**Hand-over after the customer visit: plug-in control relay**

The customer builds control panels and switches two separate load circuits from one 200 V AC control signal. Worn relays are swapped by hand. They need an electromechanical relay with two changeover poles, 500,000 a year.

**Socket (existing, fixed)**
- Eight flat pins, 0.5 x 2.2 mm, reaching 5 to 6 mm below the socket face, in two columns 13.2 mm apart.
- Rows, in order: normally closed (NC), normally open (NO), common, coil. Spacings are 4.1, 6.35 and 6.35 mm.
- Neighbouring sockets leave 28 mm along the rows, centred 9.35 mm from the NC row, and 22 mm across.
- The hold-down clip closes over bodies up to 36 mm high and 35 g. It is 7 mm wide, centred 10.35 mm from the NC row, and must not slide sideways.
- Some panels solder 0.8 mm wire straight to the pins.

**Electrical**
- Each pole: 5 A at 250 V AC, with open contacts at least 0.5 mm apart.
- Coil: 200 V AC, 50 or 60 Hz, at most 2 VA. It must pull in at 160 V, hot or cold, stand 220 V continuously, and not buzz.
- At least 1.6 mm through air between bare metal of the coil and load circuits.

**Use**
- Air from -40 to 55 °C; IP40.
- Staff want to see the contacts without opening the relay, and a light when the coil is live.
- It is pulled from the socket by its body, with up to 50 N.

**Our shop**
We stamp and mould small electrical parts. We have no annealing step, and our press cannot coin pin tips.

---

**What the brief asks of the magnet and contacts**

The socket fixes the pins, and its neighbours fix the room. The hard cases are pull-in at 160 V, holding through each zero of the alternating current, and letting go although the iron is not annealed. Pulling the relay out puts 50 N on the cover's latches and about 6 N on each pin.

**1. One magnet for both poles**

A magnet per pole would separate the circuits well. But the bobbin is 15 mm wide, and two do not fit across 22 mm. A second magnet of this size also adds about 10 g of iron and 5 g of copper, taking 28 g to 43 g against 35 g. One armature therefore carries two insulated blades.

**2. The NC and NO pins run straight up and carry the fixed contacts**

The rows are 4.1 mm apart. Less one 0.5 mm terminal thickness and two 0.95 mm contact heads, 1.70 mm remains. A moving contact 1.05 mm thick leaves a gap of 0.65 mm. No terminal needs a bend, and small errors are set by bending the terminals after fitting.

**3. Contacts beyond the pole**

The contact must move about 1.0 mm: 0.17 mm of flex off NC, 0.65 mm of gap and 0.18 mm of overtravel on NO. Contacts directly over the pole would need a 1.0 mm magnet gap. With the pole 10.55 mm from the hinge and the contacts at 19 mm, a swing of 3° opens the pole by only 0.55 mm. Pull falls roughly with the square of the gap, so the shorter gap gives about three times the starting pull.

**4. Blades, carrier and leads**

- The blades are phosphor bronze, 0.25 x 3 mm, free for 11.35 mm. Stiffness is 3 x 110,000 x 0.0039 / 11.35³ = 0.88 N/mm, so 0.17 mm gives 0.15 N.
- A PBT carrier is moulded round both. A 0.2 mm PET film lies between it and the armature.
- Flexible leads join the common tags to the blade tails, so no load current crosses the hinge.

**5. AC iron with a shading ring**

A rectifier and DC coil would run quietly, but add a bought part exposed to mains surges and more soldering. One stamped copper ring does the work. It encloses 4.0 mm of the pole's 6.1 mm of face length and delays the flux there, so some pull remains at each current zero.

The pull needed at the pole is:
- spring: 1.7 N x 3.1 / 10.55 = 0.5 N
- blades: 2 x 0.15 N x 19 / 10.55 = 0.5 N

That is about 1.0 N. The least pull at 160 V with a hot coil is estimated at 1.6 N at 50 Hz and 1.4 N at 60 Hz.

**6. Letting go without annealed iron**

Shaded pole and armature must close flat, so the residual gap cannot lie there. The hinge seat is ground back 8° from its edge instead. Over the 1.4 mm yoke this makes a wedge of air 0.2 mm wide at its mouth.

**7. Coil and lamp**

The winding has 19,000 turns of 0.032 mm wire. With a mean turn of 33.5 mm, that is 636 m at 21.4 Ω/m, or 13.6 kΩ.

A lamp with a series resistor on 200 V would turn 1 W into heat at 5 mA, nearly doubling the relay's heat. The LED lies across the last 300 turns instead. They give an estimated 3.8 V, or 5.4 V at the peak. Their own resistance of about 280 Ω limits the current to (5.4 - 2) / 280 = 12 mA; the LED is rated for 20 mA. It has two chips back to back, so it takes alternating current.

**8. Base and cover**

The clear polycarbonate cover shows the contacts. Two barbs on the base catch its windows by 0.55 mm over 2.8 mm each: 50 / (2 x 2.8 x 0.55) = 16 MPa. A groove 7.3 mm wide in the roof locates the clip. Ribs under the roof keep the lamp holder on.

**Making, at 500,000 a year**

- *Progressive die:* brass terminals (tips ground, then silver plated), blades, and the DC01 yoke, nickel plated with its seat ground. Bends need a radius, and round holes stay clear of them.
- *Pierce and blank:* armature and shading ring, both flat.
- *Cold heading:* C10C core, with its slot formed by the punch and its pole ground; copper carrier rivet.
- *Moulding in PBT-GF30 V0:* base, bobbin, carrier and lamp holder. Walls are cored and openings follow the pull. The bobbin needs two slides and is moulded round the tap pin.
- *Moulding in polycarbonate:* cover, with a slide for each latch window.
- *Steel-rule die and hot crease:* film.
- *Spring coiling:* stainless return spring, 0.3 mm wire, 16 coils.
- *Bought:* contact rivets, winding wire, tape, tap pin, LED, leads, solder, M2 x 5 screw, plain and wave washers.

**Assembly**

1. Wind the bobbin, solder the tap to its pin and tape the coil.
2. Pass the core through the bobbin, spin it into the yoke on an anvil under its head, and press on the shading ring.
3. Rivet the moving contacts into the blades, then carrier and film to the armature. Seat the armature between the yoke's ears.
4. Rivet the fixed contacts into their terminals. Press all eight terminals into the base to their shoulders and stake them outside.
5. Slide the magnet onto the base, blades between the contacts. Drive the screw with thread lock, then hook on the spring.
6. Put the LED in its holder and push the holder onto the yoke's lug.
7. Solder coil wires, lamp legs and leads.
8. Set the contacts, blow clean, snap on the cover and test.

**Check against the brief**

- *Room:* met, 27.4 x 21.5 mm in 28 x 22 mm, and 34.7 mm high under a clip for 36 mm.
- *Pins:* met. Contact pins reach 5.6 mm, the others 5.1 mm, where 5 to 6 mm is asked.
- *Clip:* the 7 mm clip fits the 7.3 mm groove. Its hold against sliding is to be tested, as the groove is only 0.3 mm deep.
- *Mass:* met, 28 g calculated against 35 g.
- *0.8 mm wire:* met, pin slots are 0.9 mm wide.
- *Contact gap:* met, 0.65 mm as set against 0.5 mm.
- *5 A at 250 V:* to be tested. A contact force of 0.15 N is modest.
- *Pull-in at 160 V:* not met hot by the estimate, and the weakest point. Mean pull is estimated at 1.24 times the spring's moment cold at 50 Hz, 1.04 at 60 Hz, and 0.87 and 0.76 hot. Closing then relies on the crests of the pull. Before release the magnet must be changed to pull at least half as hard again hot, lifting 0.76 to 1.14, and be tested. The model still has the present, weaker magnet. Thicker wire alone won't do: it also brings half as much heat again, taking the coil from an estimated 124 °C to about 160 °C, too hot for its polyester tape.
- *Buzz:* to be tested.
- *220 V continuous:* to be tested. The coil is estimated at 124 °C in 55 °C air.
- *2 VA:* to be tested, estimated 1.3 VA.
- *1.6 mm clearance:* met between bare metal. Even by way of the yoke's iron, the gap from coil tag to foot alone is 2.2 mm. However, the sleeved load leads pass 0.5 mm from the coil's tape, where sleeve and tape must insulate.
- *Visible contacts:* met through the cover's sides with the relay in the hand. In a full row the neighbours hide these sides, and the view from above is to be tested.
- *Live light:* met; brightness to be tested.
- *IP40 and -40 °C:* to be tested.
- *50 N pull:* to be tested. The latches bear only 16 MPa, but samples must show that the cover's walls do not spread off the barbs.

Still open: remanence may hold the armature with up to 0.8 N against about 1.0 N of spring and blades, a thin margin. The stronger magnet may hold harder, so the wedge at the hinge seat must be worked out again with it, and release is to be tested too. The screw head, joined to the yoke, is open under the base until the socket covers it. Where panels solder wire to the pins, no socket does, so the panel must keep hands off it, as off the bare live pins beside it.

Accepted trade-offs: the lamp's legs are bare inside the cover. Without coining, the 0.12 mm bevel at the pins' tips has to be ground on both faces before plating.

design.py (build123d, millimetres) builds the pieces and their assembly, and ends with product, the parts list, where each made piece names the folder of its shop programs. Its other words: bodies: what moves as one, the first standing still; joins: how the copies of a body hold; joints: a tree, each at 0 in the pose drawn; stops: copies that meet at the end of a range; followers: pushed along until they touch; springs: their two ends; cables: drawn only; order: each copy with the way it comes from, and how far; show: about six seconds of the product at work; stands: false if it is held, hung or bolted down; mounted: what a wall, door or bench holds; set: formed after fitting; part_of: the larger machine; in_place: wound, tied or threaded where it sits; limbs: a latch, tab or flap that bends as part of its piece; yearly: how many are made in a year; spec: the ratings, loads, sizes and flows of such a product. Part 1 of 2:

FILE: design.py
"""Miniature plug-in relay: two changeover poles for 5 A at 250 V, 200 V AC coil, indicator lamp.

x runs from the socket face to the cover's top, y along the coil, z across the poles.
"""
from math import asin, cos, degrees, pi, radians, sin, sqrt, tan

from build123d import *


# Socket face: 8-pin miniature relay socket, flat pins 0.5 x 2.2 in columns 13.2 apart
PIN_T, PIN_W, POLE_Z = 0.5, 2.2, 6.6
NC_Y = 9.35
NO_Y = NC_Y - 4.1
COMMON_Y = NO_Y - 6.35
COIL_Y = COMMON_Y - 6.35
ROWS, POLES = (NC_Y, NO_Y, COMMON_Y, COIL_Y), (POLE_Z, -POLE_Z)
LONG_PIN, SHORT_PIN = 5.6, 5.1
EYE_L, EYE_W, EYE_FROM_TIP = 2.8, 0.9, 2.4  # solder slot in each pin
TANG_W, TANG_GRIP = 2.4, 0.02
CRUSH, LEAD_IN = 0.04, 0.3  # interference a side of what is pressed on, and its chamfer
STAKE_L, STAKE_W, STAKE_H = 0.4, 1.6, 0.3
TAG_END, PADDLE_X, PADDLE_END = 8.2, 7.0, 11.6
TAG_W, TAG_HOLE_X, TAG_HOLE_D, PADDLE_W = 2.8, 7.1, 1.0, 4.0

# Base and cover
BODY_W, BODY_T, BODY_H, BODY_R = 27.4, 21.5, 34.7, 1.2
WALL, ROOF, COVER_DRAFT, COVER_PLAY = 1.2, 1.5, 0.6, 0.15
FLANGE_X, SEAM_X, BASE_TOP = 1.8, 3.0, 5.5
PLUG_W, PLUG_T = BODY_W - 2 * (WALL + COVER_PLAY), BODY_T - 2 * (WALL + COVER_PLAY)
PAD_Y, PAD_CHAMFER = (-3.0, 12.45), 0.8
RIB, ROW_RIB, FLOOR_X = 1.0, 2.1, 3.2  # coring on both sides of the base
BOSS_D, BOSS_STEP = 3.9, 0.4
PANELS, PANEL_H = ((-8.7, -0.7), (3.1, 11.4)), 0.25
LATCH_Y, TAB_W, WINDOW_W, WINDOW_X = 1.2, 7.3, 3.3, (3.3, 5.2)
BARB_W, BARB_H, BARB_X = 2.8, 0.7, (3.5, 4.25, 5.2)
CLIP_Y, CLIP_W, CLIP_DEPTH = -1.0, 7.3, 0.3  # groove for the socket's hold-down clip
KEEPER_Z, KEEPER_T = 2.2, 1.1  # ribs under the roof keep the lamp holder on its lug; their places
SCREW_D, SCREW_L, SCREW_Y, SCREW_SEAT_X, WASHER_D, WASHER_T, WAVE_T = 2.0, 5, -6.5, 3.5, 5.0, 0.3, 0.5

# The yoke's collar is its dowel in the base, and four crush ribs keep the foot square.
# The walls that carry them make 3 mm of creepage from the coil tags to the iron
COLLAR_H, COLLAR_PLAY = 0.8, 0.04
GUIDE_Y, GUIDE_H, GUIDE_PLAY, CRUSH_Y, CRUSH_D = (-9.7, -6.3, -4.5), (1.4, 0.7), 0.1, (-9.2, -5.2), 0.8

# Yoke
YOKE_T, YOKE_R, YOKE_K, YOKE_BED_Y = 1.4, 0.7, 0.38, -10.4
HINGE_X, HINGE_Y = 27.9, 4.5
FOOT_TOP = -3.8
FOOT_R, SHOULDER_X, STEP_X, FLARE_Y, EAR_TOP = 1.0, 22.2, 23.8, (0.5, 1.5), 6.0
FOOT_W, BED_W, BED_X, STEP_W, LEG_W, EARS_W, SEAT_W = 6.0, 11.2, 9.0, 12.6, 14.0, 16.4, 12.2  # widths
COLLAR_D, BEND_Y, BEND_L = SCREW_D + YOKE_T, YOKE_BED_Y + YOKE_R, pi / 2 * (YOKE_R + YOKE_K * YOKE_T)
GRIND_STOCK = 0.15  # on the hinge seat and the pole face, so that the armature closes flat

# The seat falls away behind the hinge edge. This wedge of air, 0.2 at its mouth, is the residual gap, so that the shaded
# pole may close flat, and spring and blades still pull the armature off against remanence
SEAT_RELIEF = 8

# The spring's lug is lanced out of the leg; the hook lies on its neck
LUG_Y = BEND_Y + YOKE_R + YOKE_T / 2
LUG_HOOK_X, LUG_HEAD_X, LUG_END = 29.05, 29.4, 32.1
LUG_W, LUG_R, NECK_W = 2.4, 0.4, 1.4
LANCE = BEND_Y + BEND_L - HINGE_X - YOKE_R  # add an x of the lug to find it on the leg

# Coil and core; heights are from the yoke's bed
CORE_X, COIL_D, TAPE_T = 17.35, 14.0, 0.1
BOBBIN_H, CHEEK_T, CHEEK_R, CHEEK_W, CHEEK_CORNER, CHEEK_TAPER = 13.8, 1.4, 8.0, 15.0, 2.6, 0.1
CHEEK_BACK, CHEEK_BLEND, SKIRT_H, POST_L, POST_W = 9.0, 0.7, 1.1, 1.6, 1.5
GROOVE_X, GROOVE_Z, GROOVE_W, GROOVE_DEPTH, ENTRY_L = (-6.6, 4.9), 0.6, 0.4, 0.5, 3.0
START_X, START_W = 2.5, 0.5  # slot that takes the winding's start to the barrel, below the ends of its layers
CORE_D, BARREL_D, BARREL_CONE, TENON_D, CORE_SET_D, BOBBIN_PLAY = 5.5, 7.5, 2.1, 4.0, 5.0, 0.2
CORE_SINK = [(CORE_SET_D / 2, -YOKE_T), (TENON_D / 2, (CORE_SET_D - TENON_D) / 2 - YOKE_T)]  # spun flush
PIP_D, PIP_H, PIP_PITCH = 0.8, 0.2, 7.0
POLE_W, POLE_ENDS, POLE_R, SLOT_W, SLOT_Y, POLE_H = 2.0, (-4.1, 3.6), 0.5, 1.6, 0.7, HINGE_Y - YOKE_BED_Y

# The lamp's tap leaves the winding by a slot under the tape's edge, and is wrapped and soldered on a pin on the winder.
# The pin is moulded into the far edge of the lower cheek, clear of the winding space; two notches key it
TAP_X, TAP_Z, TAP_PIN_T, TAP_PIN_L, TAP_PIN_GRIP, TAP_PIN_POINT, TAP_PIN_NOTCH = 2.0, 0.4, 0.5, 2.8, 1.3, 0.1, (0.2, 0.4)
TAP_SLOT_X, TAP_SLOT_L, FINISH_X = 0.75, 1.2, -0.5  # the groove of the winding's finish ends short of them

# The ring shades two thirds of the pole, and holds the armature through each zero of the current
RING_T, RING_BAND, RING_SUNK = 1.8, 1.5, 0.3
RING_Z = POLE_H - RING_SUNK - RING_T

# The core's head spreads the flux into both parts of the pole. It bears on the anvil in riveting,
# and the ring is then pressed down onto it, so that nothing strikes the ground face
HEAD_D, HEAD_RIM, HEAD_T = 8.6, 0.4, 1.1
HEAD_CONE = [(CORE_D / 2, RING_Z - HEAD_T), (HEAD_D / 2, RING_Z - HEAD_RIM)]

# Armature and what it carries, from the hinge edge
SWING = 3.0  # the blades straighten, cross the gap, and bend against NO before the pole stops it
ARM_T, ARM_W, ARM_NOSE, ARM_TAPER_X, ARM_HEEL, ARM_TAIL, ARM_HOOK_X = 1.1, 15.2, -13.3, -6.8, 1.6, 4.4, 3.3
HINGE_PLAY, NOSE_W, HOOK_TAB_W, NECK_L = 0.15, 7.2, 2.2, 0.8
RIVET_X, RIVET_D, RIVET_HEAD_D, RIVET_HEAD_T, RIVET_SET_D, RIVET_SET_T = -5.5, 1.5, 3.0, 1.2, 2.1, 0.7
PEG_D, PEG_L, PEG_Z, KEY_L, KEY_W = 1.3, 0.8, 2.7, 3.0, 6.8
FILM_T, FILM_W, FILM_FRONT, FILM_FOLD, FILM_LIP, FILM_ANGLE, FILM_R = 0.2, 17.4, -14.3, -3.1, 3.5, 24, 1.0
CARRIER_L, CARRIER_W, CARRIER_TOP, CARRIER_BOSS_TOP, CARRIER_BOSS_W = 4.3, 17.4, 4.8, 5.4, 4.6
BARRIER_L, BARRIER_TOP = 1.1, 3.7
BLADE_T, BLADE_W, BLADE_Y, BLADE_R, BLADE_TIP, BLADE_ROOT = 0.25, 3.0, 2.3, 0.5, 2.1, -8.0
TAIL_X, TAIL_W, TAIL_LEGS, TAIL_ANGLES, TAIL_HOLE_D, TAIL_HOLE_AT = -2.9, 2.4, (3.5, 2.7), (40, 17), 1.0, 1.4

# Contacts: gap 0.65, overtravel 0.18, about 0.15 N each; set by bending the contact terminals before the cover goes on
CONTACT_ARM, CONTACT_SHANK, CONTACT_CROWN = 19.0, 1.5, 0.15
FIXED_D, FIXED_H, FIXED_SET_D, FIXED_SET_T = 2.8, 0.95, 2.1, 0.5
MOVING_D, MOVING_H = 2.5, 1.05
HOLE_PLAY = 0.1  # rivets in their holes

# Return spring; its hooks are open 1.6, and go onto the necks of lug and armature from the side
SPRING_D, SPRING_WIRE, SPRING_COILS, HOOK_L, HOOK_WRAP = 2.6, 0.3, 16, 3.0, 190

# Lamp holder; its finger keeps the load lead 2 mm or more from the lamp's legs
HOLDER_X, HOLDER_Y, HOLDER_NEAR, HOLDER_FOOT_T, FOOT_BEVEL = (29.7, 30.9), (-11.4, -6.8), 3.6, 0.9, 30
WING_X, WING_Y = 24.5, (-8.9, -2.6)
SHELF_Z, WING_PLAY, FINGER_X = (-8.9, -2.2), 0.2, 19.0

# The holder's slot clears the lug. Its thin web only lies on it, and two ramped crush ribs grip the lug's edges
LUG_PLAY, RAMP_L, RAMP_ANGLE = 0.2, 0.6, 10

# The lamp lies in the holder, and its own legs run down the wing to a coil tag and to the tap's pin
LED_BODY, LED_D, LED_H, LEG_T, LEG_PITCH, LEG_R = (2.4, 3.3, 1.6), 1.8, 3.0, 0.5, 2.54, 0.5
LOW_LEG_Y = COIL_Y - (PIN_T + LEG_T) / 2
HIGH_LEG_Y = LOW_LEG_Y + LEG_PITCH
LED_X, LED_Y, LED_Z, LEGS_Z = 29.9, LOW_LEG_Y + LEG_PITCH / 2, -5.3, -8.3
LEG_JOG, SHORT_LEG_X = [(13.5, LEGS_Z), (13.0, LEGS_Z), (9.0, -7.2), (6.4, -7.2)], CORE_X + TAP_X + (TAP_PIN_T + LEG_T) / 2
LONG_LEG = [(WING_X, HIGH_LEG_Y), (21.0, HIGH_LEG_Y), (14.0, LOW_LEG_Y), (LEG_JOG[0][0], LOW_LEG_Y)]
SHORT_LEG = [(WING_X, LOW_LEG_Y), (SHORT_LEG_X, LOW_LEG_Y), (SHORT_LEG_X, YOKE_BED_Y + TAP_Z - LEG_T)]

# Wiring; beads are across and high
LEAD_D, WIRE_D = 1.4, 0.2
BEAD_X, LEAD_BEAD, COIL_BEAD, TAIL_BEAD = 7.2, (2.8, 2.6), (2.7, 1.6), (2.3, 0.7)
LAMP_BEAD, TAP_BEAD, LEG_BEAD = (2.7, 1.8), (1.2, 0.5), (1.8, 2.0)

# Places
ARMATURE = Pos(HINGE_X, HINGE_Y) * Rot(Z=-SWING)
COIL = Pos(CORE_X, YOKE_BED_Y) * Rot(X=-90)
FACE_UP, FACE_DOWN = Rot(X=-90), Rot(X=90)
TAP_PIN = Pos(TAP_X, CHEEK_W / 2, TAP_Z) * FACE_UP  # where it leaves the bobbin
REST_Y = NC_Y - PIN_T / 2 - FIXED_H - MOVING_H / 2  # middle of the moving contact, against NC
BLADE_SPAN = CONTACT_ARM + BLADE_ROOT
ROOT = (ARMATURE * Pos(BLADE_ROOT, BLADE_Y)).position
BLADE_FLEX = SWING - degrees(asin((REST_Y - ROOT.Y) / BLADE_SPAN))  # NC bends the blade back so far
BLADE_END = Pos(BLADE_ROOT, BLADE_Y) * Rot(Z=BLADE_FLEX) * Pos(-BLADE_SPAN, 0)
CONTACT_X = (ARMATURE * BLADE_END).position.X
KNEE = Pos(TAIL_X, BLADE_Y) * Rot(Z=TAIL_ANGLES[0]) * Pos(TAIL_LEGS[0], 0) * Rot(Z=TAIL_ANGLES[1] - TAIL_ANGLES[0])
TAIL_EYE = KNEE * Pos(TAIL_HOLE_AT, 0) * FACE_UP
HOOK_R = (SPRING_D - SPRING_WIRE) / 2
HOOK_RISE = HOOK_R - sqrt((HOOK_R - SPRING_WIRE / 2) ** 2 - (NECK_W / 2) ** 2)  # a hook bears on its neck's corners
LOW_HOOK = Vector(LUG_HOOK_X, LUG_Y - YOKE_T / 2 - HOOK_RISE)
TAIL_HOOK = (ARMATURE * Pos(ARM_HOOK_X, ARM_T + HOOK_RISE)).position
SPRING_L = (TAIL_HOOK - LOW_HOOK).length
SPRING = Plane(LOW_HOOK, x_dir=(0, 0, 1), z_dir=TAIL_HOOK - LOW_HOOK).location


def both_sides(half):
    """Corners (x, y, radius) of an outline that is symmetric about x, from those above it."""
    return [(x, -y, *r) for x, y, *r in half] + half[::-1]


def outline(corners):
    """A polygon; a third number rounds that corner."""
    with BuildSketch() as shape:
        Polygon(*[c[:2] for c in corners], align=None)
        for x, y, *r in corners:
            if any(r):
                fillet(shape.vertices().sort_by_distance((x, y, 0))[0], r[0])
    return shape.sketch


def strip(points, thickness, radius):
    """The side view of a bent strip, from its middle line and inside radius."""
    with BuildSketch() as side:
        with BuildLine():
            FilletPolyline(*points, radius=radius + thickness / 2)
        trace(line_width=thickness)
    return side.sketch


def block(x, y, z, mode=Mode.ADD):
    """A box between two values on each axis."""
    with Locations((sum(x) / 2, sum(y) / 2, sum(z) / 2)):
        return Box(abs(x[1] - x[0]), abs(y[1] - y[0]), abs(z[1] - z[0]), mode=mode)


def about(middle, width):
    return middle - width / 2, middle + width / 2


def turned(profile):
    """A solid of revolution about z, from corners (r, z)."""
    with BuildPart() as solid:
        with BuildSketch(Plane.XZ):
            add(outline(profile))
        revolve(axis=Axis.Z)
    return solid.part


def make_base():
    side, recess, guide = PLUG_T / 2, PLUG_T / 2 - PANEL_H, FOOT_W / 2 + GUIDE_PLAY
    with BuildPart() as base:
        with BuildSketch(Plane.YZ.offset(FLANGE_X)):  # flange, notched for the cover's tabs
            RectangleRounded(BODY_W, BODY_T, BODY_R)
            with Locations((LATCH_Y, BODY_T / 2), (LATCH_Y, -BODY_T / 2)):
                Rectangle(TAB_W + 2 * COVER_PLAY, BODY_T - PLUG_T, mode=Mode.SUBTRACT)
        extrude(amount=SEAM_X - FLANGE_X)
        with BuildSketch(Plane.YZ) as pad:  # seating pad, one cell round each pin
            with Locations((sum(PAD_Y) / 2, 0)):
                Rectangle(PAD_Y[1] - PAD_Y[0], PLUG_T)
            chamfer(pad.vertices().group_by(Axis.X)[-1], PAD_CHAMFER)
            walls = PAD_Y[0] + RIB / 2, (COMMON_Y + NO_Y) / 2, (NO_Y + NC_Y) / 2, PAD_Y[1] - RIB / 2
            cell = (PLUG_T - 4 * RIB) / 3
            for low, high in zip(walls, walls[1:]):
                with Locations(((low + high) / 2, 0)), GridLocations(0, cell + RIB, 1, 3):
                    RectangleRounded(high - low - RIB, cell, 0.6, mode=Mode.SUBTRACT)
        extrude(amount=FLANGE_X)
        with BuildSketch(Plane.YZ):  # coil pin bosses, stepped for the staking tool
            with Locations(*[(COIL_Y, z) for z in POLES]):
                Circle(BOSS_D / 2)
        extrude(amount=FLANGE_X)
        block((0, BOSS_STEP), (COIL_Y + PIN_T / 2, COIL_Y + BOSS_D / 2), about(0, BODY_T), Mode.SUBTRACT)
        with BuildSketch(Plane.YZ.offset(SEAM_X)):  # plug, with the panels that centre the cover
            RectangleRounded(PLUG_W, 2 * recess, 0.6)
            for low, high in PANELS:
                with Locations(((low + high) / 2, 0)):
                    Rectangle(high - low, PLUG_T)
        extrude(amount=BASE_TOP - SEAM_X)
        with BuildSketch(Plane.YZ.offset(FLOOR_X)):  # coring between the terminal ribs
            RectangleRounded(PLUG_W - 2 * RIB, 2 * (recess - RIB), 0.5)
            with Locations(*[(y, 0) for y in ROWS]):
                Rectangle(ROW_RIB, PLUG_T, mode=Mode.SUBTRACT)
            with Locations((SCREW_Y, 0)):
                Circle(WASHER_D / 2 + RIB, mode=Mode.SUBTRACT)
            with Locations(((GUIDE_Y[0] + GUIDE_Y[2]) / 2, 0)):
                Rectangle(GUIDE_Y[2] - GUIDE_Y[0], 2 * (guide + RIB), mode=Mode.SUBTRACT)
        extrude(amount=BASE_TOP - FLOOR_X, mode=Mode.SUBTRACT)
        for s in (1, -1):  # walls beside the yoke's foot, with their crush ribs
            for low, high, h, y in zip(GUIDE_Y, GUIDE_Y[1:], GUIDE_H, CRUSH_Y):
                block((BASE_TOP, BASE_TOP + h), (low, high), (s * guide, s * (guide + RIB)))
                with Locations(Pos(BASE_TOP, y, s * ((FOOT_W + CRUSH_D) / 2 - CRUSH)) * Rot(Y=90)):
                    add(turned([(0, 0), (CRUSH_D / 2, 0), (CRUSH_D / 2, h - LEAD_IN), (CRUSH_D / 4, h), (0, h)]))
        with BuildSketch(Plane.XZ.offset(-LATCH_Y)):  # barbs
            catch, crest, foot = BARB_X
            Polygon((SEAM_X, recess), (foot, recess), (foot, side), (crest, side + BARB_H), (catch, side + BARB_H),
                    (catch, side), (SEAM_X, side), align=None)
            mirror(about=Plane.XZ)
        extrude(amount=BARB_W / 2, both=True)
        with BuildSketch(Plane.YZ):  # terminal slots and screw hole
            with Locations(*[(y, z) for y in ROWS for z in POLES]):
                Rectangle(PIN_T, TANG_W - TANG_GRIP)
            with Locations((SCREW_Y, 0)):
                Circle(SCREW_D / 2 + 0.25)
        extrude(amount=BASE_TOP, mode=Mode.SUBTRACT)
        with BuildSketch(*[Plane.XY.offset(z) for z in POLES]):  # the slots' mouths
            with Locations(*[(BASE_TOP, y) for y in ROWS]):
                Polygon((0, -(PIN_T + LEAD_IN) / 2), (0, (PIN_T + LEAD_IN) / 2), (-PIN_T - LEAD_IN, 0), align=None)
        extrude(amount=(TANG_W - TANG_GRIP) / 2, both=True, mode=Mode.SUBTRACT)
        with Locations(Pos(BASE_TOP, SCREW_Y) * Rot(Y=90)):  # seat of the yoke's collar
            bore = (COLLAR_D + COLLAR_PLAY) / 2
            CounterSinkHole(bore, bore + LEAD_IN, COLLAR_H + 0.1, 90)
        with BuildSketch(Plane.YZ.offset(FLANGE_X)):
            with Locations((SCREW_Y, 0)):
                Circle(WASHER_D / 2 + 0.35)
        extrude(amount=SCREW_SEAT_X - FLANGE_X, mode=Mode.SUBTRACT)
    return base.part


def make_hollow():
    """The room inside the cover."""
    with BuildPart() as hollow:
        with BuildSketch(Plane.YZ.offset(SEAM_X)):
            RectangleRounded(BODY_W - 2 * WALL, BODY_T - 2 * WALL, 0.8)
        extrude(amount=BODY_H - ROOF - SEAM_X, taper=COVER_DRAFT)
        fillet(hollow.edges().group_by(Axis.X)[-1], 0.35)
    return hollow.part


def make_cover():
    with BuildPart() as cover:
        with BuildSketch(Plane.YZ.offset(SEAM_X)):
            RectangleRounded(BODY_W, BODY_T, BODY_R)
        extrude(amount=BODY_H - SEAM_X, taper=COVER_DRAFT)
        fillet(cover.edges().group_by(Axis.X)[-1], 0.4)
        add(make_hollow(), mode=Mode.SUBTRACT)
        block((BODY_H - CLIP_DEPTH, BODY_H), about(CLIP_Y, CLIP_W), about(0, BODY_T), Mode.SUBTRACT)
        block((BODY_H - ROOF - CLIP_DEPTH, BODY_H - ROOF), about(CLIP_Y, CLIP_W + WALL), about(0, PLUG_T))
        for s in (1, -1):  # keepers, latch tabs and windows
            block((HOLDER_X[1] + COVER_PLAY, BODY_H - ROOF), (WALL - BODY_W / 2, HOLDER_Y[1]), about(s * KEEPER_Z, KEEPER_T))
            block((FLANGE_X, SEAM_X), about(LATCH_Y, TAB_W), (s * (BODY_T / 2 - WALL), s * BODY_T / 2))
        block(WINDOW_X, about(LATCH_Y, WINDOW_W), about(0, BODY_T), Mode.SUBTRACT)
    return cover.part


def terminal_outline(pin, stake_x, paddle):
    """Pin, tang and shoulder, then a contact paddle or a solder tag."""
    half = [(-pin, PIN_W / 2, 0.7), (stake_x, PIN_W / 2), (stake_x + 0.5, TANG_W / 2), (BASE_TOP, TANG_W / 2), (BASE_TOP, TAG_W / 2)]
    if paddle:
        return both_sides(half + [(PADDLE_X - 0.5, TAG_W / 2, 0.3), (PADDLE_X, PADDLE_W / 2, 0.3), (PADDLE_END, PADDLE_W / 2, 0.4)])
    return both_sides(half + [(TAG_END, TAG_W / 2, 0.8)])


def make_terminal(pin, stake_x, paddle, staked):
    with BuildPart() as terminal:
        with BuildSketch():
            add(outline(terminal_outline(pin, stake_x, paddle)))
            with Locations((EYE_FROM_TIP - pin, 0)):
                SlotOverall(EYE_L, EYE_W, mode=Mode.SUBTRACT)
            with Locations((CONTACT_X if paddle else TAG_HOLE_X, 0)):
                Circle((CONTACT_SHANK + HOLE_PLAY if paddle else TAG_HOLE_D) / 2, mode=Mode.SUBTRACT)
        extrude(amount=PIN_T / 2, both=True)
        with BuildSketch(Plane.XZ):
            Polygon((-pin, PIN_T / 2 - 0.12), (0.7 - pin, PIN_T / 2), (-pin, PIN_T / 2), align=None)
            mirror(about=Plane.XZ)
        extrude(amount=PIN_W, both=True, mode=Mode.SUBTRACT)
        if staked:  # lug raised against the base after fitting
            block((stake_x - STAKE_L, stake_x), about(0, STAKE_W), (PIN_T / 2, PIN_T / 2 + STAKE_H))
    return terminal.part


CONTACT_TERMINAL, COMMON_TERMINAL, COIL_TERMINAL = (LONG_PIN, FLANGE_X, True), (SHORT_PIN, FLANGE_X, False), (SHORT_PIN, BOSS_STEP, False)


def make_contact_terminal(staked=True):
    return make_terminal(*CONTACT_TERMINAL, staked)


def make_common_terminal(staked=True):
    return make_terminal(*COMMON_TERMINAL, staked)


def make_coil_terminal(staked=True):
    return make_terminal(*COIL_TERMINAL, staked)


def crowned(d, seat, top):
    """Corners of a contact's head, from the shank to the axis."""
    return [(CONTACT_SHANK / 2, seat), (d / 2, seat), (d / 2 - 0.1, top - CONTACT_CROWN, 0.2), (0.3, top), (0, top)]

FIXED_HEAD = crowned(FIXED_D, PIN_T / 2, PIN_T / 2 + FIXED_H)
MOVING_HEAD = crowned(MOVING_D, BLADE_T / 2, MOVING_H / 2)

def make_fixed_contact():
    back = -PIN_T / 2
    return turned([(0, back - FIXED_SET_T), (FIXED_SET_D / 2, back - FIXED_SET_T, 0.3), (FIXED_SET_D / 2, back),
                   (CONTACT_SHANK / 2, back), *FIXED_HEAD])


def make_moving_contact():
    return turned([(r, -z, *f) for r, z, *f in MOVING_HEAD[::-1]] + MOVING_HEAD)


def blade_side(tip, end):
    """One side of the blade; it narrows to its tail inside the carrier."""
    return [(tip, BLADE_W / 2, 1.2), (RIVET_X + 0.7, BLADE_W / 2, 0.3), (RIVET_X + 1.2, TAIL_W / 2, 0.3), (end, TAIL_W / 2, 0.5)]


def make_moving_blade():
    tip, end = BLADE_END * Pos(-BLADE_TIP, 0), KNEE * Pos(TAIL_LEGS[1], 0)
    path = [tip.position, (BLADE_ROOT, BLADE_Y), (TAIL_X, BLADE_Y), KNEE.position, end.position]
    with BuildPart() as blade:
        with BuildSketch():
            add(strip(path, BLADE_T, BLADE_R))
        extrude(amount=BLADE_W / 2, both=True)
        with BuildSketch(Plane.XZ):
            add(outline(both_sides(blade_side(tip.position.X, end.position.X + BLADE_T / 2))))
        extrude(amount=10, both=True, mode=Mode.INTERSECT)
        with Locations(BLADE_END * FACE_UP):
            Cylinder((CONTACT_SHANK + HOLE_PLAY) / 2, 1, mode=Mode.SUBTRACT)
        with Locations(TAIL_EYE, Pos(RIVET_X, BLADE_Y) * FACE_UP):  # solder eye, and key for the carrier
            Cylinder(TAIL_HOLE_D / 2, 1, mode=Mode.SUBTRACT)
    return blade.part


def make_blade_carrier():
    seat, front = ARM_T + FILM_T, RIVET_X - CARRIER_L / 2
    blade = make_moving_blade()
    with BuildPart() as carrier:
        block(about(RIVET_X, CARRIER_L), (seat, CARRIER_TOP), about(0, CARRIER_W))
        block(about(RIVET_X, CARRIER_L), (CARRIER_TOP, CARRIER_BOSS_TOP), about(0, CARRIER_BOSS_W))
        block((front - BARRIER_L, front), (seat, BARRIER_TOP), about(0, RIB))  # barrier between the poles
        block(about(RIVET_X, KEY_L), (ARM_T, seat), about(0, KEY_W))  # key through the film
        with BuildSketch(Plane.XZ.offset(-ARM_T)):
            with Locations((RIVET_X, PEG_Z), (RIVET_X, -PEG_Z)):
                Circle(PEG_D / 2)
        extrude(amount=PEG_L)
        with Locations(Pos(RIVET_X, 0) * FACE_UP):
            Cylinder((RIVET_D + HOLE_PLAY) / 2, 2 * CARRIER_BOSS_TOP, mode=Mode.SUBTRACT)
        with Locations(*[(0, 0, z) for z in POLES]):
            add(blade, mode=Mode.SUBTRACT)
    return carrier.part


def make_insulating_film():
    middle = ARM_T + FILM_T / 2
    lip = Pos(FILM_FOLD, middle) * Rot(Z=FILM_ANGLE) * Pos(FILM_LIP, 0)
    with BuildPart() as film:
        with BuildSketch():
            add(strip([(FILM_FRONT, middle), (FILM_FOLD, middle), lip.position], FILM_T, FILM_R))
        extrude(amount=FILM_W / 2, both=True)
        block(about(RIVET_X, KEY_L + 0.2), about(middle, 1), about(0, KEY_W + 0.2), Mode.SUBTRACT)
    return film.part


RIVET_HEAD = [(RIVET_D / 2, CARRIER_BOSS_TOP), (RIVET_HEAD_D / 2, CARRIER_BOSS_TOP),
              (RIVET_HEAD_D / 2, CARRIER_BOSS_TOP + RIVET_HEAD_T, 0.4), (0, CARRIER_BOSS_TOP + RIVET_HEAD_T)]


def make_carrier_rivet():
    return turned([(0, -RIVET_SET_T), (RIVET_SET_D / 2, -RIVET_SET_T, 0.5), (RIVET_SET_D / 2, 0), (RIVET_D / 2, 0), *RIVET_HEAD])


EAR_NOTCH, WAIST = (-YOKE_T - 2 * HINGE_PLAY, HINGE_PLAY), SEAT_W / 2 - HINGE_PLAY
ARM_OUTLINE = both_sides([
    (ARM_NOSE, NOSE_W / 2, 3.0), (ARM_TAPER_X, ARM_W / 2, 1.5),
    (EAR_NOTCH[0], ARM_W / 2, 0.5), (EAR_NOTCH[0], WAIST, 0.2), (EAR_NOTCH[1], WAIST, 0.2), (EAR_NOTCH[1], ARM_W / 2, 0.5),
    (ARM_HEEL, ARM_W / 2, 0.5), (ARM_HOOK_X - NECK_L / 2, NECK_W / 2, 0.2), (ARM_HOOK_X + NECK_L / 2, NECK_W / 2, 0.2),
    (ARM_HOOK_X + NECK_L / 2, HOOK_TAB_W / 2), (ARM_TAIL, HOOK_TAB_W / 2, 0.4)])
ARM_HOLES = [(RIVET_D + HOLE_PLAY, 0), (PEG_D + HOLE_PLAY, PEG_Z), (PEG_D + HOLE_PLAY, -PEG_Z)]


def make_armature():
    with BuildPart() as armature:
        with BuildSketch():
            add(outline(ARM_OUTLINE))
            for d, y in ARM_HOLES:
                with Locations((RIVET_X, y)):
                    Circle(d / 2, mode=Mode.SUBTRACT)
        extrude(amount=ARM_T)
    return armature.part


def leg_outline(start, shift=0):
    """The hinge leg seen along x, with its flare, ears and seat."""
    return [(start, LEG_W / 2), (FLARE_Y[0] + shift, LEG_W / 2, 0.7), (FLARE_Y[1] + shift, EARS_W / 2, 0.7),
            (EAR_TOP + shift, EARS_W / 2, 0.6), (EAR_TOP + shift, SEAT_W / 2, 0.4), (HINGE_Y + shift, SEAT_W / 2)]


def bed_outline(start):
    """The bed seen along y, from the foot to the stepped shoulder."""
    return [(start, FOOT_W / 2), (BED_X, FOOT_W / 2, 0.7), (BED_X, BED_W / 2, 0.7), (SHOULDER_X, BED_W / 2),
            (SHOULDER_X, STEP_W / 2, 0.5), (STEP_X, STEP_W / 2), (STEP_X, LEG_W / 2, 0.5)]


def lug_outline(start, shift=0):
    """The lug's neck and head."""
    return both_sides([(start, NECK_W / 2), (LUG_HEAD_X + shift, NECK_W / 2), (LUG_HEAD_X + shift, LUG_W / 2), (LUG_END + shift, LUG_W / 2, LUG_R)])


def make_yoke():
    half, inner = YOKE_T / 2, HINGE_X - YOKE_T
    bed = YOKE_BED_Y - half
    with BuildPart() as yoke:
        with BuildSketch():
            add(strip([(BASE_TOP + half, FOOT_TOP), (BASE_TOP + half, bed), (inner + half, bed), (inner + half, FLARE_Y[0] - 1)], YOKE_T, YOKE_R))
        extrude(amount=LEG_W / 2, both=True)
        with BuildSketch(Plane.XZ):
            add(outline(both_sides(bed_outline(BASE_TOP) + [(HINGE_X, LEG_W / 2)])))
            with Locations((CORE_X, 0)):
                Circle((TENON_D + HOLE_PLAY) / 2, mode=Mode.SUBTRACT)
        extrude(amount=BODY_W, mode=Mode.INTERSECT)
        fillet(yoke.edges().filter_by(Axis.X).filter_by_position(Axis.Y, FOOT_TOP - 0.01, FOOT_TOP + 0.01), FOOT_R)
        with BuildSketch(Plane.YZ.offset(inner)):
            add(outline(both_sides(leg_outline(FLARE_Y[0] - 1))))
        extrude(amount=YOKE_T)
        with BuildSketch():  # relief of the seat
            Polygon((inner, HINGE_Y - YOKE_T * tan(radians(SEAT_RELIEF))), (HINGE_X, HINGE_Y), (inner, HINGE_Y), align=None)
        extrude(amount=SEAT_W / 2, both=True, mode=Mode.SUBTRACT)
        with BuildSketch(Plane.YZ.offset(inner)):  # the window that the lug leaves
            add(outline(lug_outline(BEND_Y, LANCE)))
        extrude(amount=YOKE_T, mode=Mode.SUBTRACT)
        with BuildSketch():  # the lug, from its root
            with Locations((HINGE_X + YOKE_R, BEND_Y)):
                Circle(YOKE_R + YOKE_T)
                Circle(YOKE_R, mode=Mode.SUBTRACT)
                Rectangle(2 * YOKE_T, 2 * YOKE_T, align=(Align.MAX, Align.MIN), mode=Mode.INTERSECT)
        extrude(amount=NECK_W / 2, both=True)
        with BuildSketch(Plane.XZ.offset(-LUG_Y)):
            add(outline(lug_outline(HINGE_X + YOKE_R)))
        extrude(amount=half, both=True)
        add(COIL * turned([(0, -YOKE_T), *CORE_SINK, (0, CORE_SINK[-1][1])]), mode=Mode.SUBTRACT)  # countersink for the core
        with BuildSketch(Plane.YZ.offset(BASE_TOP)):  # drawn collar, tapped M2
            with Locations((SCREW_Y, 0)):
                Circle(COLLAR_D / 2)
        extrude(amount=-COLLAR_H)
        with Locations(Pos(BASE_TOP, SCREW_Y) * Rot(Y=90)):
            Hole(SCREW_D / 2, YOKE_T)
    return yoke.part


def core_profile(tail, top):
    return [*tail, (TENON_D / 2, 0), (CORE_D / 2, 0), *HEAD_CONE, (HEAD_D / 2, top), (0, top)]


POLE = [(x * POLE_W / 2, POLE_ENDS[end], POLE_R) for x, end in ((-1, 0), (1, 0), (1, 1), (-1, 1))]


def make_core(tail=((0, -YOKE_T), *CORE_SINK), stock=0):
    with BuildPart() as core:
        add(turned(core_profile(tail, RING_Z)))
        with BuildSketch(Plane.XY.offset(RING_Z)):  # pole, split for the shading ring
            add(outline(POLE))
            with Locations((0, SLOT_Y)):
                Rectangle(POLE_W, SLOT_W, mode=Mode.SUBTRACT)
        extrude(amount=POLE_H + stock - RING_Z)
    return core.part


def ring_outline(grow, corners):
    """The shaded part of the pole, grown all round; corners are the radii at its end and at the slot."""
    x, near, far = POLE_W / 2 + grow, POLE_ENDS[0] - grow, SLOT_Y - SLOT_W / 2 + grow
    return [(-x, near, corners[0]), (x, near, corners[0]), (x, far, corners[1]), (-x, far, corners[1])]


RING_HOLE, RING_RIM = ring_outline(-CRUSH, (POLE_R - CRUSH, 0)), ring_outline(RING_BAND, (0.8, 0.8))


def make_shading_ring():
    with BuildPart() as ring:
        with BuildSketch():
            add(outline(RING_RIM))
            add(outline(RING_HOLE), mode=Mode.SUBTRACT)
        extrude(amount=RING_T)
    return ring.part


WINDING_Z = CHEEK_T + CHEEK_TAPER
BARREL_TOP = [(BARREL_D / 2, BOBBIN_H - WINDING_Z - BARREL_CONE), (BARREL_D / 2 + BARREL_CONE, BOBBIN_H - WINDING_Z)]  # flares under the head
START_Y = sqrt((BARREL_D / 2) ** 2 - START_X ** 2)
START_SLOT = (START_X, START_X + START_W), (-CHEEK_W / 2, -START_Y), (GROOVE_Z + GROOVE_W, WINDING_Z)
TAP_SLOT = about(TAP_SLOT_X, START_W), (CHEEK_W / 2 - TAP_SLOT_L, CHEEK_W / 2), START_SLOT[2]


def make_bobbin():
    edge, low, high = CHEEK_W / 2, WINDING_Z, BOBBIN_H - WINDING_Z
    front = [(CHEEK_R - CHEEK_CORNER, edge, 1.0), (CHEEK_R, edge - CHEEK_CORNER, 1.0)]
    with BuildPart() as bobbin:
        with BuildSketch(Plane.XY.offset(PIP_H)):
            add(outline(both_sides([(-CHEEK_BACK, edge), *front])))
        extrude(amount=low - PIP_H)
        with BuildSketch(Plane.XZ):  # the lower cheek's ends are rounded
            add(outline([(-CHEEK_BACK, 0), (CHEEK_R, 0), (CHEEK_R, low, CHEEK_BLEND), (-CHEEK_BACK, low, CHEEK_BLEND)]))
        extrude(amount=CHEEK_W, both=True, mode=Mode.INTERSECT)
        with BuildSketch(Plane.XY.offset(high)):
            add(outline(both_sides([(-CHEEK_R, edge, 6.0), *front])))
        extrude(amount=BOBBIN_H - high)
        with BuildSketch(Plane.YZ):  # the cheeks thin toward their edges
            Polygon((-edge, CHEEK_T), (0, low), (edge, CHEEK_T), (edge, BOBBIN_H - CHEEK_T), (0, high), (-edge, BOBBIN_H - CHEEK_T), align=None)
        extrude(amount=CHEEK_BACK, both=True, mode=Mode.SUBTRACT)
        add(turned([(0, PIP_H), (BARREL_D / 2, PIP_H), *BARREL_TOP, (BARREL_TOP[1][0], BOBBIN_H), (0, BOBBIN_H)]))
        with BuildSketch(Plane.XY.offset(PIP_H)):  # pips that the core crushes on the yoke
            with GridLocations(PIP_PITCH, PIP_PITCH, 2, 2):
                Circle(PIP_D / 2)
        extrude(amount=-PIP_H - CRUSH)
        for s, end in ((1, FINISH_X), (-1, GROOVE_X[1])):  # skirts astride the yoke, wire posts and wire grooves
            groove = s * (edge - GROOVE_DEPTH), s * edge
            block((-CHEEK_BACK, SHOULDER_X - CORE_X - 2 * BOBBIN_PLAY), (s * (BED_W / 2 + BOBBIN_PLAY), s * edge), (-SKIRT_H, PIP_H))
            block((-CHEEK_BACK - POST_L, -CHEEK_BACK), (s * (edge - POST_W), s * edge), about(0, 2 * GROOVE_Z))
            block((GROOVE_X[0], end), groove, (GROOVE_Z, GROOVE_Z + GROOVE_W), Mode.SUBTRACT)
            block((end - ENTRY_L, end), groove, (GROOVE_Z, low), Mode.SUBTRACT)
        block(*START_SLOT, Mode.SUBTRACT)
        block(*TAP_SLOT, Mode.SUBTRACT)
        add(TAP_PIN * make_tap_pin(), mode=Mode.SUBTRACT)
        (_, neck), (rim, seat) = HEAD_CONE  # seats of the core's head and of the ring
        add(turned([(0, neck), *HEAD_CONE, (rim + BOBBIN_PLAY, seat), (rim + BOBBIN_PLAY, BOBBIN_H), (0, BOBBIN_H)]), mode=Mode.SUBTRACT)
        with BuildSketch(Plane.XY.offset(RING_Z)):
            RectangleRounded(CORE_D + 2.5 * BOBBIN_PLAY, 2 * (RING_BAND - POLE_ENDS[0] + 1.5 * BOBBIN_PLAY), 0.8)
        extrude(amount=CHEEK_T, mode=Mode.SUBTRACT)
        with BuildSketch():
            Circle(CORE_D / 2 + 1.4 * BOBBIN_PLAY)
        extrude(amount=RING_Z, taper=0.55, mode=Mode.SUBTRACT)
    return bobbin.part


def make_tap_pin():
    with BuildPart() as pin:
        block(about(0, TAP_PIN_T), about(0, TAP_PIN_T), (-TAP_PIN_GRIP, TAP_PIN_L - TAP_PIN_GRIP))
        chamfer(pin.edges().filter_by(Plane.XY), TAP_PIN_POINT)
        with BuildSketch(Plane.XZ):
            with Locations((0, -TAP_PIN_GRIP / 2)), GridLocations(TAP_PIN_T, 0, 2, 1):
                Rectangle(*TAP_PIN_NOTCH)
        extrude(amount=TAP_PIN_T, both=True, mode=Mode.SUBTRACT)
    return pin.part


def make_tube(outer, inner, length):
    with BuildPart() as tube:
        with BuildSketch():
            Circle(outer / 2)
            Circle(inner / 2, mode=Mode.SUBTRACT)
        extrude(amount=length)
    return tube.part


def make_winding():
    outer = COIL_D / 2 - TAPE_T
    return turned([(BARREL_D / 2, WINDING_Z), (outer, WINDING_Z), (outer, BOBBIN_H - WINDING_Z), *BARREL_TOP[::-1]])


def make_coil_wrap():
    return make_tube(COIL_D, COIL_D - 2 * TAPE_T, BOBBIN_H - 2 * WINDING_Z)


def make_return_spring():
    with BuildPart() as spring:
        with BuildLine(Plane.XZ) as hook:
            Line((HOOK_R, HOOK_L), (HOOK_R, HOOK_R))
            CenterArc((0, HOOK_R), HOOK_R, 0, -HOOK_WRAP)
        with BuildSketch(Plane.XY.offset(HOOK_L)):
            with Locations((HOOK_R, 0)):
                Circle(SPRING_WIRE / 2 - 0.005)
        sweep(path=hook.line)
        mirror(about=Plane.XY.offset(SPRING_L / 2))
        add(Pos(Z=HOOK_L) * make_tube(SPRING_D, SPRING_D - 2 * SPRING_WIRE, SPRING_L - 2 * HOOK_L))
    return spring.part


def make_lamp_holder():
    wing, bend = (SHELF_Z[0], -LEG_W / 2 - WING_PLAY), YOKE_R + YOKE_T
    thick, wide, high = LED_BODY
    plate = HOLDER_X[1] - HOLDER_X[0]
    with BuildPart() as holder:
        with BuildSketch(Plane.XY.offset(SHELF_Z[1])):  # foot, bevelled to bear on the yoke's outer bend
            with Locations((HINGE_X - YOKE_R, HOLDER_Y[0])):
                Rectangle(HOLDER_X[0] - HINGE_X + YOKE_R, HOLDER_FOOT_T, align=Align.MIN)
            with Locations(Pos(HINGE_X - bend, BEND_Y) * Rot(Z=-FOOT_BEVEL)):
                Rectangle(2 * bend, 2 * bend, mode=Mode.SUBTRACT)
        extrude(amount=HOLDER_NEAR - SHELF_Z[1])
        block(HOLDER_X, HOLDER_Y, (SHELF_Z[1] - RIB, HOLDER_NEAR))  # plate, pushed onto the lug
        with BuildSketch(Plane.YZ.offset(HOLDER_X[0])):  # slot
            with Locations((LUG_Y - LUG_PLAY / 2, 0)):
                RectangleRounded(YOKE_T + LUG_PLAY, LUG_W + 2 * LUG_PLAY, LUG_PLAY)
        extrude(amount=plate, mode=Mode.SUBTRACT)
        for length, angle in ((plate - RAMP_L, 0), (-RAMP_L, RAMP_ANGLE)):  # V-shaped crush ribs, and their ramps
            with BuildSketch(Plane.YZ.offset(HOLDER_X[0] + RAMP_L)):
                with Locations((LUG_Y, 0)), GridLocations(0, LUG_W + 2 * LUG_PLAY, 1, 2):
                    RegularPolygon(LUG_PLAY + CRUSH, 4)
            extrude(amount=length, taper=angle)
        block((HINGE_X, HOLDER_X[0]), (HOLDER_Y[0], WING_Y[1]), SHELF_Z)  # shelf on the yoke's leg
        block(HOLDER_X, about(LED_Y, wide + 2 * RIB), SHELF_Z)  # walls round the lamp
        for y, end in ((WING_Y, WING_X), ((WING_Y[1] - RIB, WING_Y[1]), FINGER_X)):  # wing beside the yoke, and its finger
            with BuildSketch(Plane.YZ.offset(HINGE_X)):
                with Locations((sum(y) / 2, sum(wing) / 2)):
                    Rectangle(y[1] - y[0], wing[1] - wing[0])
            extrude(amount=end - HINGE_X, taper=0.5)
        block((LED_X - thick / 2, HOLDER_X[1]), about(LED_Y, wide - CRUSH), (SHELF_Z[0], LED_Z + high), Mode.SUBTRACT)
        block((LED_X - thick / 2, HOLDER_X[1]), about(LED_Y, LED_D + HOLE_PLAY), SHELF_Z, Mode.SUBTRACT)
        for y in (LOW_LEG_Y, HIGH_LEG_Y):  # grooves for the legs
            block((WING_X, LED_X), about(y, LEG_T + HOLE_PLAY), (SHELF_Z[0], LEGS_Z + LEG_T / 2), Mode.SUBTRACT)
    return holder.part


def make_led():
    """With its legs formed and cropped."""
    with BuildPart() as led:
        with BuildSketch(Plane.XY.offset(LED_Z)):
            with Locations((LED_X, LED_Y)):
                Circle(LED_D / 2)
        extrude(amount=LED_H)
        fillet(led.edges().sort_by(Axis.Z)[-1], LED_D / 2 - 0.1)
        block(about(LED_X, LED_BODY[0]), about(LED_Y, LED_BODY[1]), (LED_Z, LED_Z + LED_BODY[2]))
        root, low, high = [(LED_X, LED_Z), (LED_X, LEGS_Z), (WING_X, LEGS_Z)], Plane.XZ.offset(-LOW_LEG_Y), Plane.XZ.offset(-HIGH_LEG_Y)
        flat = Plane.XY.offset(LEGS_Z)
        for plane, run in ((low, root), (flat, SHORT_LEG), (high, root), (flat, LONG_LEG), (low, LEG_JOG)):
            with BuildSketch(plane):
                add(strip(run, LEG_T, LEG_R))
            extrude(amount=LEG_T / 2, both=True)
    return led.part

def bead(d, height):
    with BuildPart() as drop:
        with BuildSketch(Plane.XZ):
            Ellipse(d / 2, height / 2)
            split(bisect_by=Plane.YZ)
        revolve(axis=Axis.Z)
    return drop.part

def make_tag_solder(d, height):
    """A bead that has run round the end of a tag."""
    with BuildPart() as solder:
        add(bead(d, height))
        block((-d, TAG_END - BEAD_X), about(0, d), about(0, PIN_T), Mode.SUBTRACT)
    return solder.part


def make_lamp_solder():
    """Under the far coil tag, one bead takes the winding's end and the lamp's long leg, which laps the tag."""
    face = Pos(BEAD_X, COIL_Y - PIN_T / 2, -POLE_Z) * FACE_DOWN
    with BuildPart() as solder:
        add(face * bead(*LAMP_BEAD))
        split(bisect_by=Plane(face))
        add(make_led(), mode=Mode.SUBTRACT)
    return solder.part


def make_tap_solder():
    """A bead at the pin's root, where the tap is wrapped on."""
    with BuildPart() as solder:
        add(Pos(Z=TAP_BEAD[1] / 2) * bead(*TAP_BEAD))
        add(make_tap_pin(), mode=Mode.SUBTRACT)
    return solder.part


def make_leg_solder():
    """A bead on the pin's tip, where the lamp's short leg lies against it."""
    face = Pos(SHORT_LEG_X - LEG_T / 2, YOKE_BED_Y + TAP_Z, LEGS_Z + LEG_T / 2) * Rot(X=180)
    with BuildPart() as solder:
        add(face * bead(*LEG_BEAD))
        split(bisect_by=Plane(face))
        add([make_led(), COIL * TAP_PIN * make_tap_pin()], mode=Mode.SUBTRACT)
    return solder.part


def make_tail_solder():
    """A bead on a blade's tail, run through its eye."""
    d, height = TAIL_BEAD
    return turned([(0, -BLADE_T), (TAIL_HOLE_D / 2, -BLADE_T), (TAIL_HOLE_D / 2, BLADE_T / 2), (d / 2, BLADE_T / 2), (d / 4, height, 0.9), (0, height)])


def make_screw():
    """ISO 7045 M2 x 5."""
    r, head, top = SCREW_D / 2, 2.0, 1.6
    with BuildPart() as screw:
        add(turned([(0, -SCREW_L), (r - 0.24, -SCREW_L), (r, 0.24 - SCREW_L), (r, 0), (head, 0), (head, top, 0.9), (0, top)]))
        with BuildSketch(Plane.XY.offset(top)):
            Rectangle(2.1, 0.5)
            Rectangle(0.5, 2.1)
        extrude(amount=-1.0, mode=Mode.SUBTRACT)
    return screw.part


def make_washer(thickness):
    """ISO 7089 or DIN 137, M2."""
    return make_tube(WASHER_D, 2.2, thickness)


if __name__ == "__main__":
    LYING = Pos(Z=BODY_T / 2)
    ARM = LYING * ARMATURE
    contact_terminal, common_terminal, coil_terminal = make_contact_terminal(), make_common_terminal(), make_coil_terminal()
    fixed_contact, moving_contact, blade = make_fixed_contact(), make_moving_contact(), make_moving_blade()
    lead_solder, tail_solder = make_tag_solder(*LEAD_BEAD), make_tail_solder()
    assembly = Compound(children=[
        LYING * make_base(),  # Base-1
        LYING * make_cover(),  # Cover-1
        *[LYING * Pos(0, y, z) * FACE_UP * contact_terminal for y in (NC_Y, NO_Y) for z in POLES],  # Contact terminal
        *[LYING * Pos(0, COMMON_Y, z) * FACE_UP * common_terminal for z in POLES],  # Common terminal
        *[LYING * Pos(0, COIL_Y, z) * FACE_UP * coil_terminal for z in POLES],  # Coil terminal
        *[LYING * Pos(CONTACT_X, y, z) * way * fixed_contact for y, way in ((NC_Y, FACE_DOWN), (NO_Y, FACE_UP)) for z in POLES],  # Fixed contact
        LYING * make_yoke(),  # Yoke-1
        LYING * Pos(SCREW_SEAT_X, SCREW_Y) * Rot(Y=-90) * make_washer(WASHER_T),  # Washer-1
        LYING * Pos(SCREW_SEAT_X - WASHER_T, SCREW_Y) * Rot(Y=-90) * make_washer(WAVE_T),  # Wave washer-1
        LYING * Pos(SCREW_SEAT_X - WASHER_T - WAVE_T, SCREW_Y) * Rot(Y=-90) * make_screw(),  # Yoke screw, thread lock-1
        LYING * COIL * make_core(),  # Core-1
        LYING * COIL * Pos(Z=RING_Z) * make_shading_ring(),  # Shading ring-1
        LYING * COIL * make_bobbin(),  # Bobbin-1
        LYING * COIL * TAP_PIN * make_tap_pin(),  # Tap pin-1
        LYING * COIL * make_winding(),  # Winding-1
        LYING * COIL * Pos(Z=WINDING_Z) * make_coil_wrap(),  # Coil wrap-1
        ARM * FACE_UP * make_armature(),  # Armature-1
        ARM * make_insulating_film(),  # Insulating film-1
        ARM * make_blade_carrier(),  # Blade carrier-1
        ARM * Pos(RIVET_X, 0) * FACE_UP * make_carrier_rivet(),  # Carrier rivet-1
        *[ARM * Pos(Z=z) * blade for z in POLES],  # Moving blade
        *[ARM * Pos(Z=z) * BLADE_END * FACE_UP * moving_contact for z in POLES],  # Moving contact
        LYING * SPRING * make_return_spring(),  # Return spring-1
        LYING * make_lamp_holder(),  # Lamp holder-1
        LYING * make_led(),  # LED-1
        *[LYING * Pos(BEAD_X, COMMON_Y, z) * FACE_UP * lead_solder for z in POLES],  # Lead solder
        LYING * Pos(BEAD_X, COIL_Y, POLE_Z) * FACE_UP * make_tag_solder(*COIL_BEAD),  # Coil solder-1
        LYING * make_lamp_solder(),  # Lamp solder-1
        LYING * COIL * TAP_PIN * make_tap_solder(),  # Tap solder-1
        LYING * make_leg_solder(),  # Leg solder-1
        *[ARM * Pos(Z=z) * TAIL_EYE * tail_solder for z in POLES],  # Tail solder
    ])


def at(x, y, z=0):
    return [x, y, z + BODY_T / 2]


def made(name, material, finish, **more):
    return {name: {"folder": name.lower().replace(" ", "_"), "material": material, "finish": finish, **more}}


def pair(name):
    return [f"{name}-1", f"{name}-2"]


def lead(s, *sags):
    """A lead of 0.5 mm2 fine strands from a common tag, round the coil and the yoke, to its blade's tail."""
    eye = (ARMATURE * TAIL_EYE).position
    return {"d": LEAD_D, "finish": "black rubber", "through": [
        ["frame", at(TAG_END - 0.4, COMMON_Y - 0.8, s * POLE_Z), [1, -0.8, s * 0.2]],
        *[["frame", at(x, y, s * 8.2), [1, rise, 0]] for x, y, rise in sags],
        ["frame", at(31.1, 3.8, s * 7.4), [0, 1, 0]],
        ["armature", at(eye.X - 0.2, eye.Y - 0.4, s * POLE_Z), [-0.6, 1, 0]]]}


def coil_wire(s, entry, *start):
    """An end of the winding, twisted manyfold, along the cheek's groove and round the post to its tag."""
    groove, edge = YOKE_BED_Y + GROOVE_Z + GROOVE_W / 2, CHEEK_W / 2
    return {"d": WIRE_D, "finish": "copper", "through": [
        *[["frame", at(CORE_X + x, YOKE_BED_Y + height, s * z), [0, 0, s]] for x, height, z in start],
        ["frame", at(CORE_X + entry - ENTRY_L, groove, s * (edge - 0.25)), [-1, 0, 0]],
        ["frame", at(CORE_X - 5.6, groove, s * (edge - 0.1)), [-1, 0, s * 0.2]],
        ["frame", at(7.6, YOKE_BED_Y - 0.8, s * edge), [-1, 0, -s * 0.6]],
        ["frame", at(6.4, YOKE_BED_Y, s * 6.9), [0, 1, 0]],
        ["frame", at(6.8, COIL_Y - PIN_T / 2, s * POLE_Z), [0, 1, 0]]]}


def tap_wire():
    """The tap, twisted manyfold, from under the last layer through its slot and round the pin's root"""
    x, y, r, edge = CORE_X + TAP_X, YOKE_BED_Y + TAP_Z, (TAP_PIN_T + WIRE_D) / 2, -CHEEK_W / 2
    slot, floor, root = CORE_X + TAP_SLOT_X, YOKE_BED_Y + IN_SLOT[1], edge - TAP_BEAD[1] / 2
    return {"d": WIRE_D, "finish": "copper", "through": [
        ["frame", at(slot, YOKE_BED_Y + WINDING_Z, edge + TAP_SLOT_L - 2 * WIRE_D), [0, -1, -0.3]],
        ["frame", at(slot, floor, edge), [0.3, 0, -1]],
        ["frame", at(x, y - r, root), [1, 0, 0]], ["frame", at(x + r, y, root), [0, 1, 0]], ["frame", at(x, y + r, root), [-1, 0, 0]]]}


IN_SLOT = START_X + START_W / 2, GROOVE_Z + GROOVE_W + WIRE_D / 2
PLATED, SOLDER = "nickel", {"bought": "solder Sn-0.7Cu", "material": "solder", "finish": "tin"}
product = {
    "name": "Miniature plug-in relay, 2 changeover poles, 200 V AC coil",
    "yearly": 500000,
    "pieces": {
        **made("Base", "PBT-GF30 V0", "#2b2d2e plastic"),
        **made("Cover", "PC V0", "clear #6fa3c0 plastic"),
        **made("Contact terminal", "brass C260", "silver", set=True),
        **made("Common terminal", "brass C260", "silver", set=True),
        **made("Coil terminal", "brass C260", "silver", set=True),
        **made("Moving blade", "phosphor bronze", "phosphor bronze", flexible=True),
        **made("Blade carrier", "PBT-GF30 V0", "#3a3d3e plastic"),
        **made("Insulating film", "PET", "clear"),
        **made("Carrier rivet", "copper", "copper", set=True),
        **made("Armature", "steel DC01", PLATED),
        **made("Yoke", "steel DC01", PLATED),
        **made("Core", "cold-heading steel C10C", PLATED, set=True),
        **made("Shading ring", "copper", "copper"),
        **made("Bobbin", "PBT-GF30 V0", "#e4e6e0 plastic"),
        **made("Return spring", "stainless steel 304", "stainless steel"),
        **made("Lamp holder", "PBT-GF30 V0", "#c2505a plastic"),
        "Fixed contact": {"bought": "bimetal contact rivet, 0.4 mm of silver-nickel AgNi10 on copper, head 2.8 x 0.95, shank 1.5",
                          "material": "copper", "finish": "copper", "set": True},
        # Solid alloy, so that the second face, coined when it is riveted, is as good as the first
        "Moving contact": {"bought": "solid silver-nickel AgNi10 contact rivet, gold flashed, head 2.5 x 0.4, shank 1.5",
                           "material": "silver-nickel", "finish": "gold", "set": True},
        "Yoke screw, thread lock": {"bought": "ISO7045 M2x5"},  # the socket covers its head
        "Washer": {"bought": "ISO7089 M2"}, "Wave washer": {"bought": "DIN137 M2"},
        "Winding": {"bought": "enamelled copper wire 0.032 mm, 19000 turns tapped 300 from the end, 14 kohm, 200 V 1.2 W",
                    "material": "copper", "finish": "copper", "grams": 5},
        "Tap pin": {"bought": "square terminal pin 0.5 x 0.5 x 2.8, notched, tinned", "material": "phosphor bronze", "finish": "tin"},
        "Coil wrap": {"bought": "polyester adhesive tape 11 mm", "material": "PET", "finish": "#d9b90f plastic"},
        "LED": {"bought": "two-way red LED 1.8 mm, diffused, 27 mm legs, 2 V 20 mA", "material": "epoxy", "finish": "#e8c8c4 plastic", "grams": 0.1},
        "Lead solder": SOLDER, "Coil solder": SOLDER, "Lamp solder": SOLDER, "Tap solder": SOLDER, "Leg solder": SOLDER, "Tail solder": SOLDER,
    },
    "bodies": {"frame": ["Base-1"],
               "armature": ["Armature-1", "Insulating film-1", "Blade carrier-1", "Carrier rivet-1",
                            *pair("Moving blade"), *pair("Moving contact"), *pair("Tail solder")]},
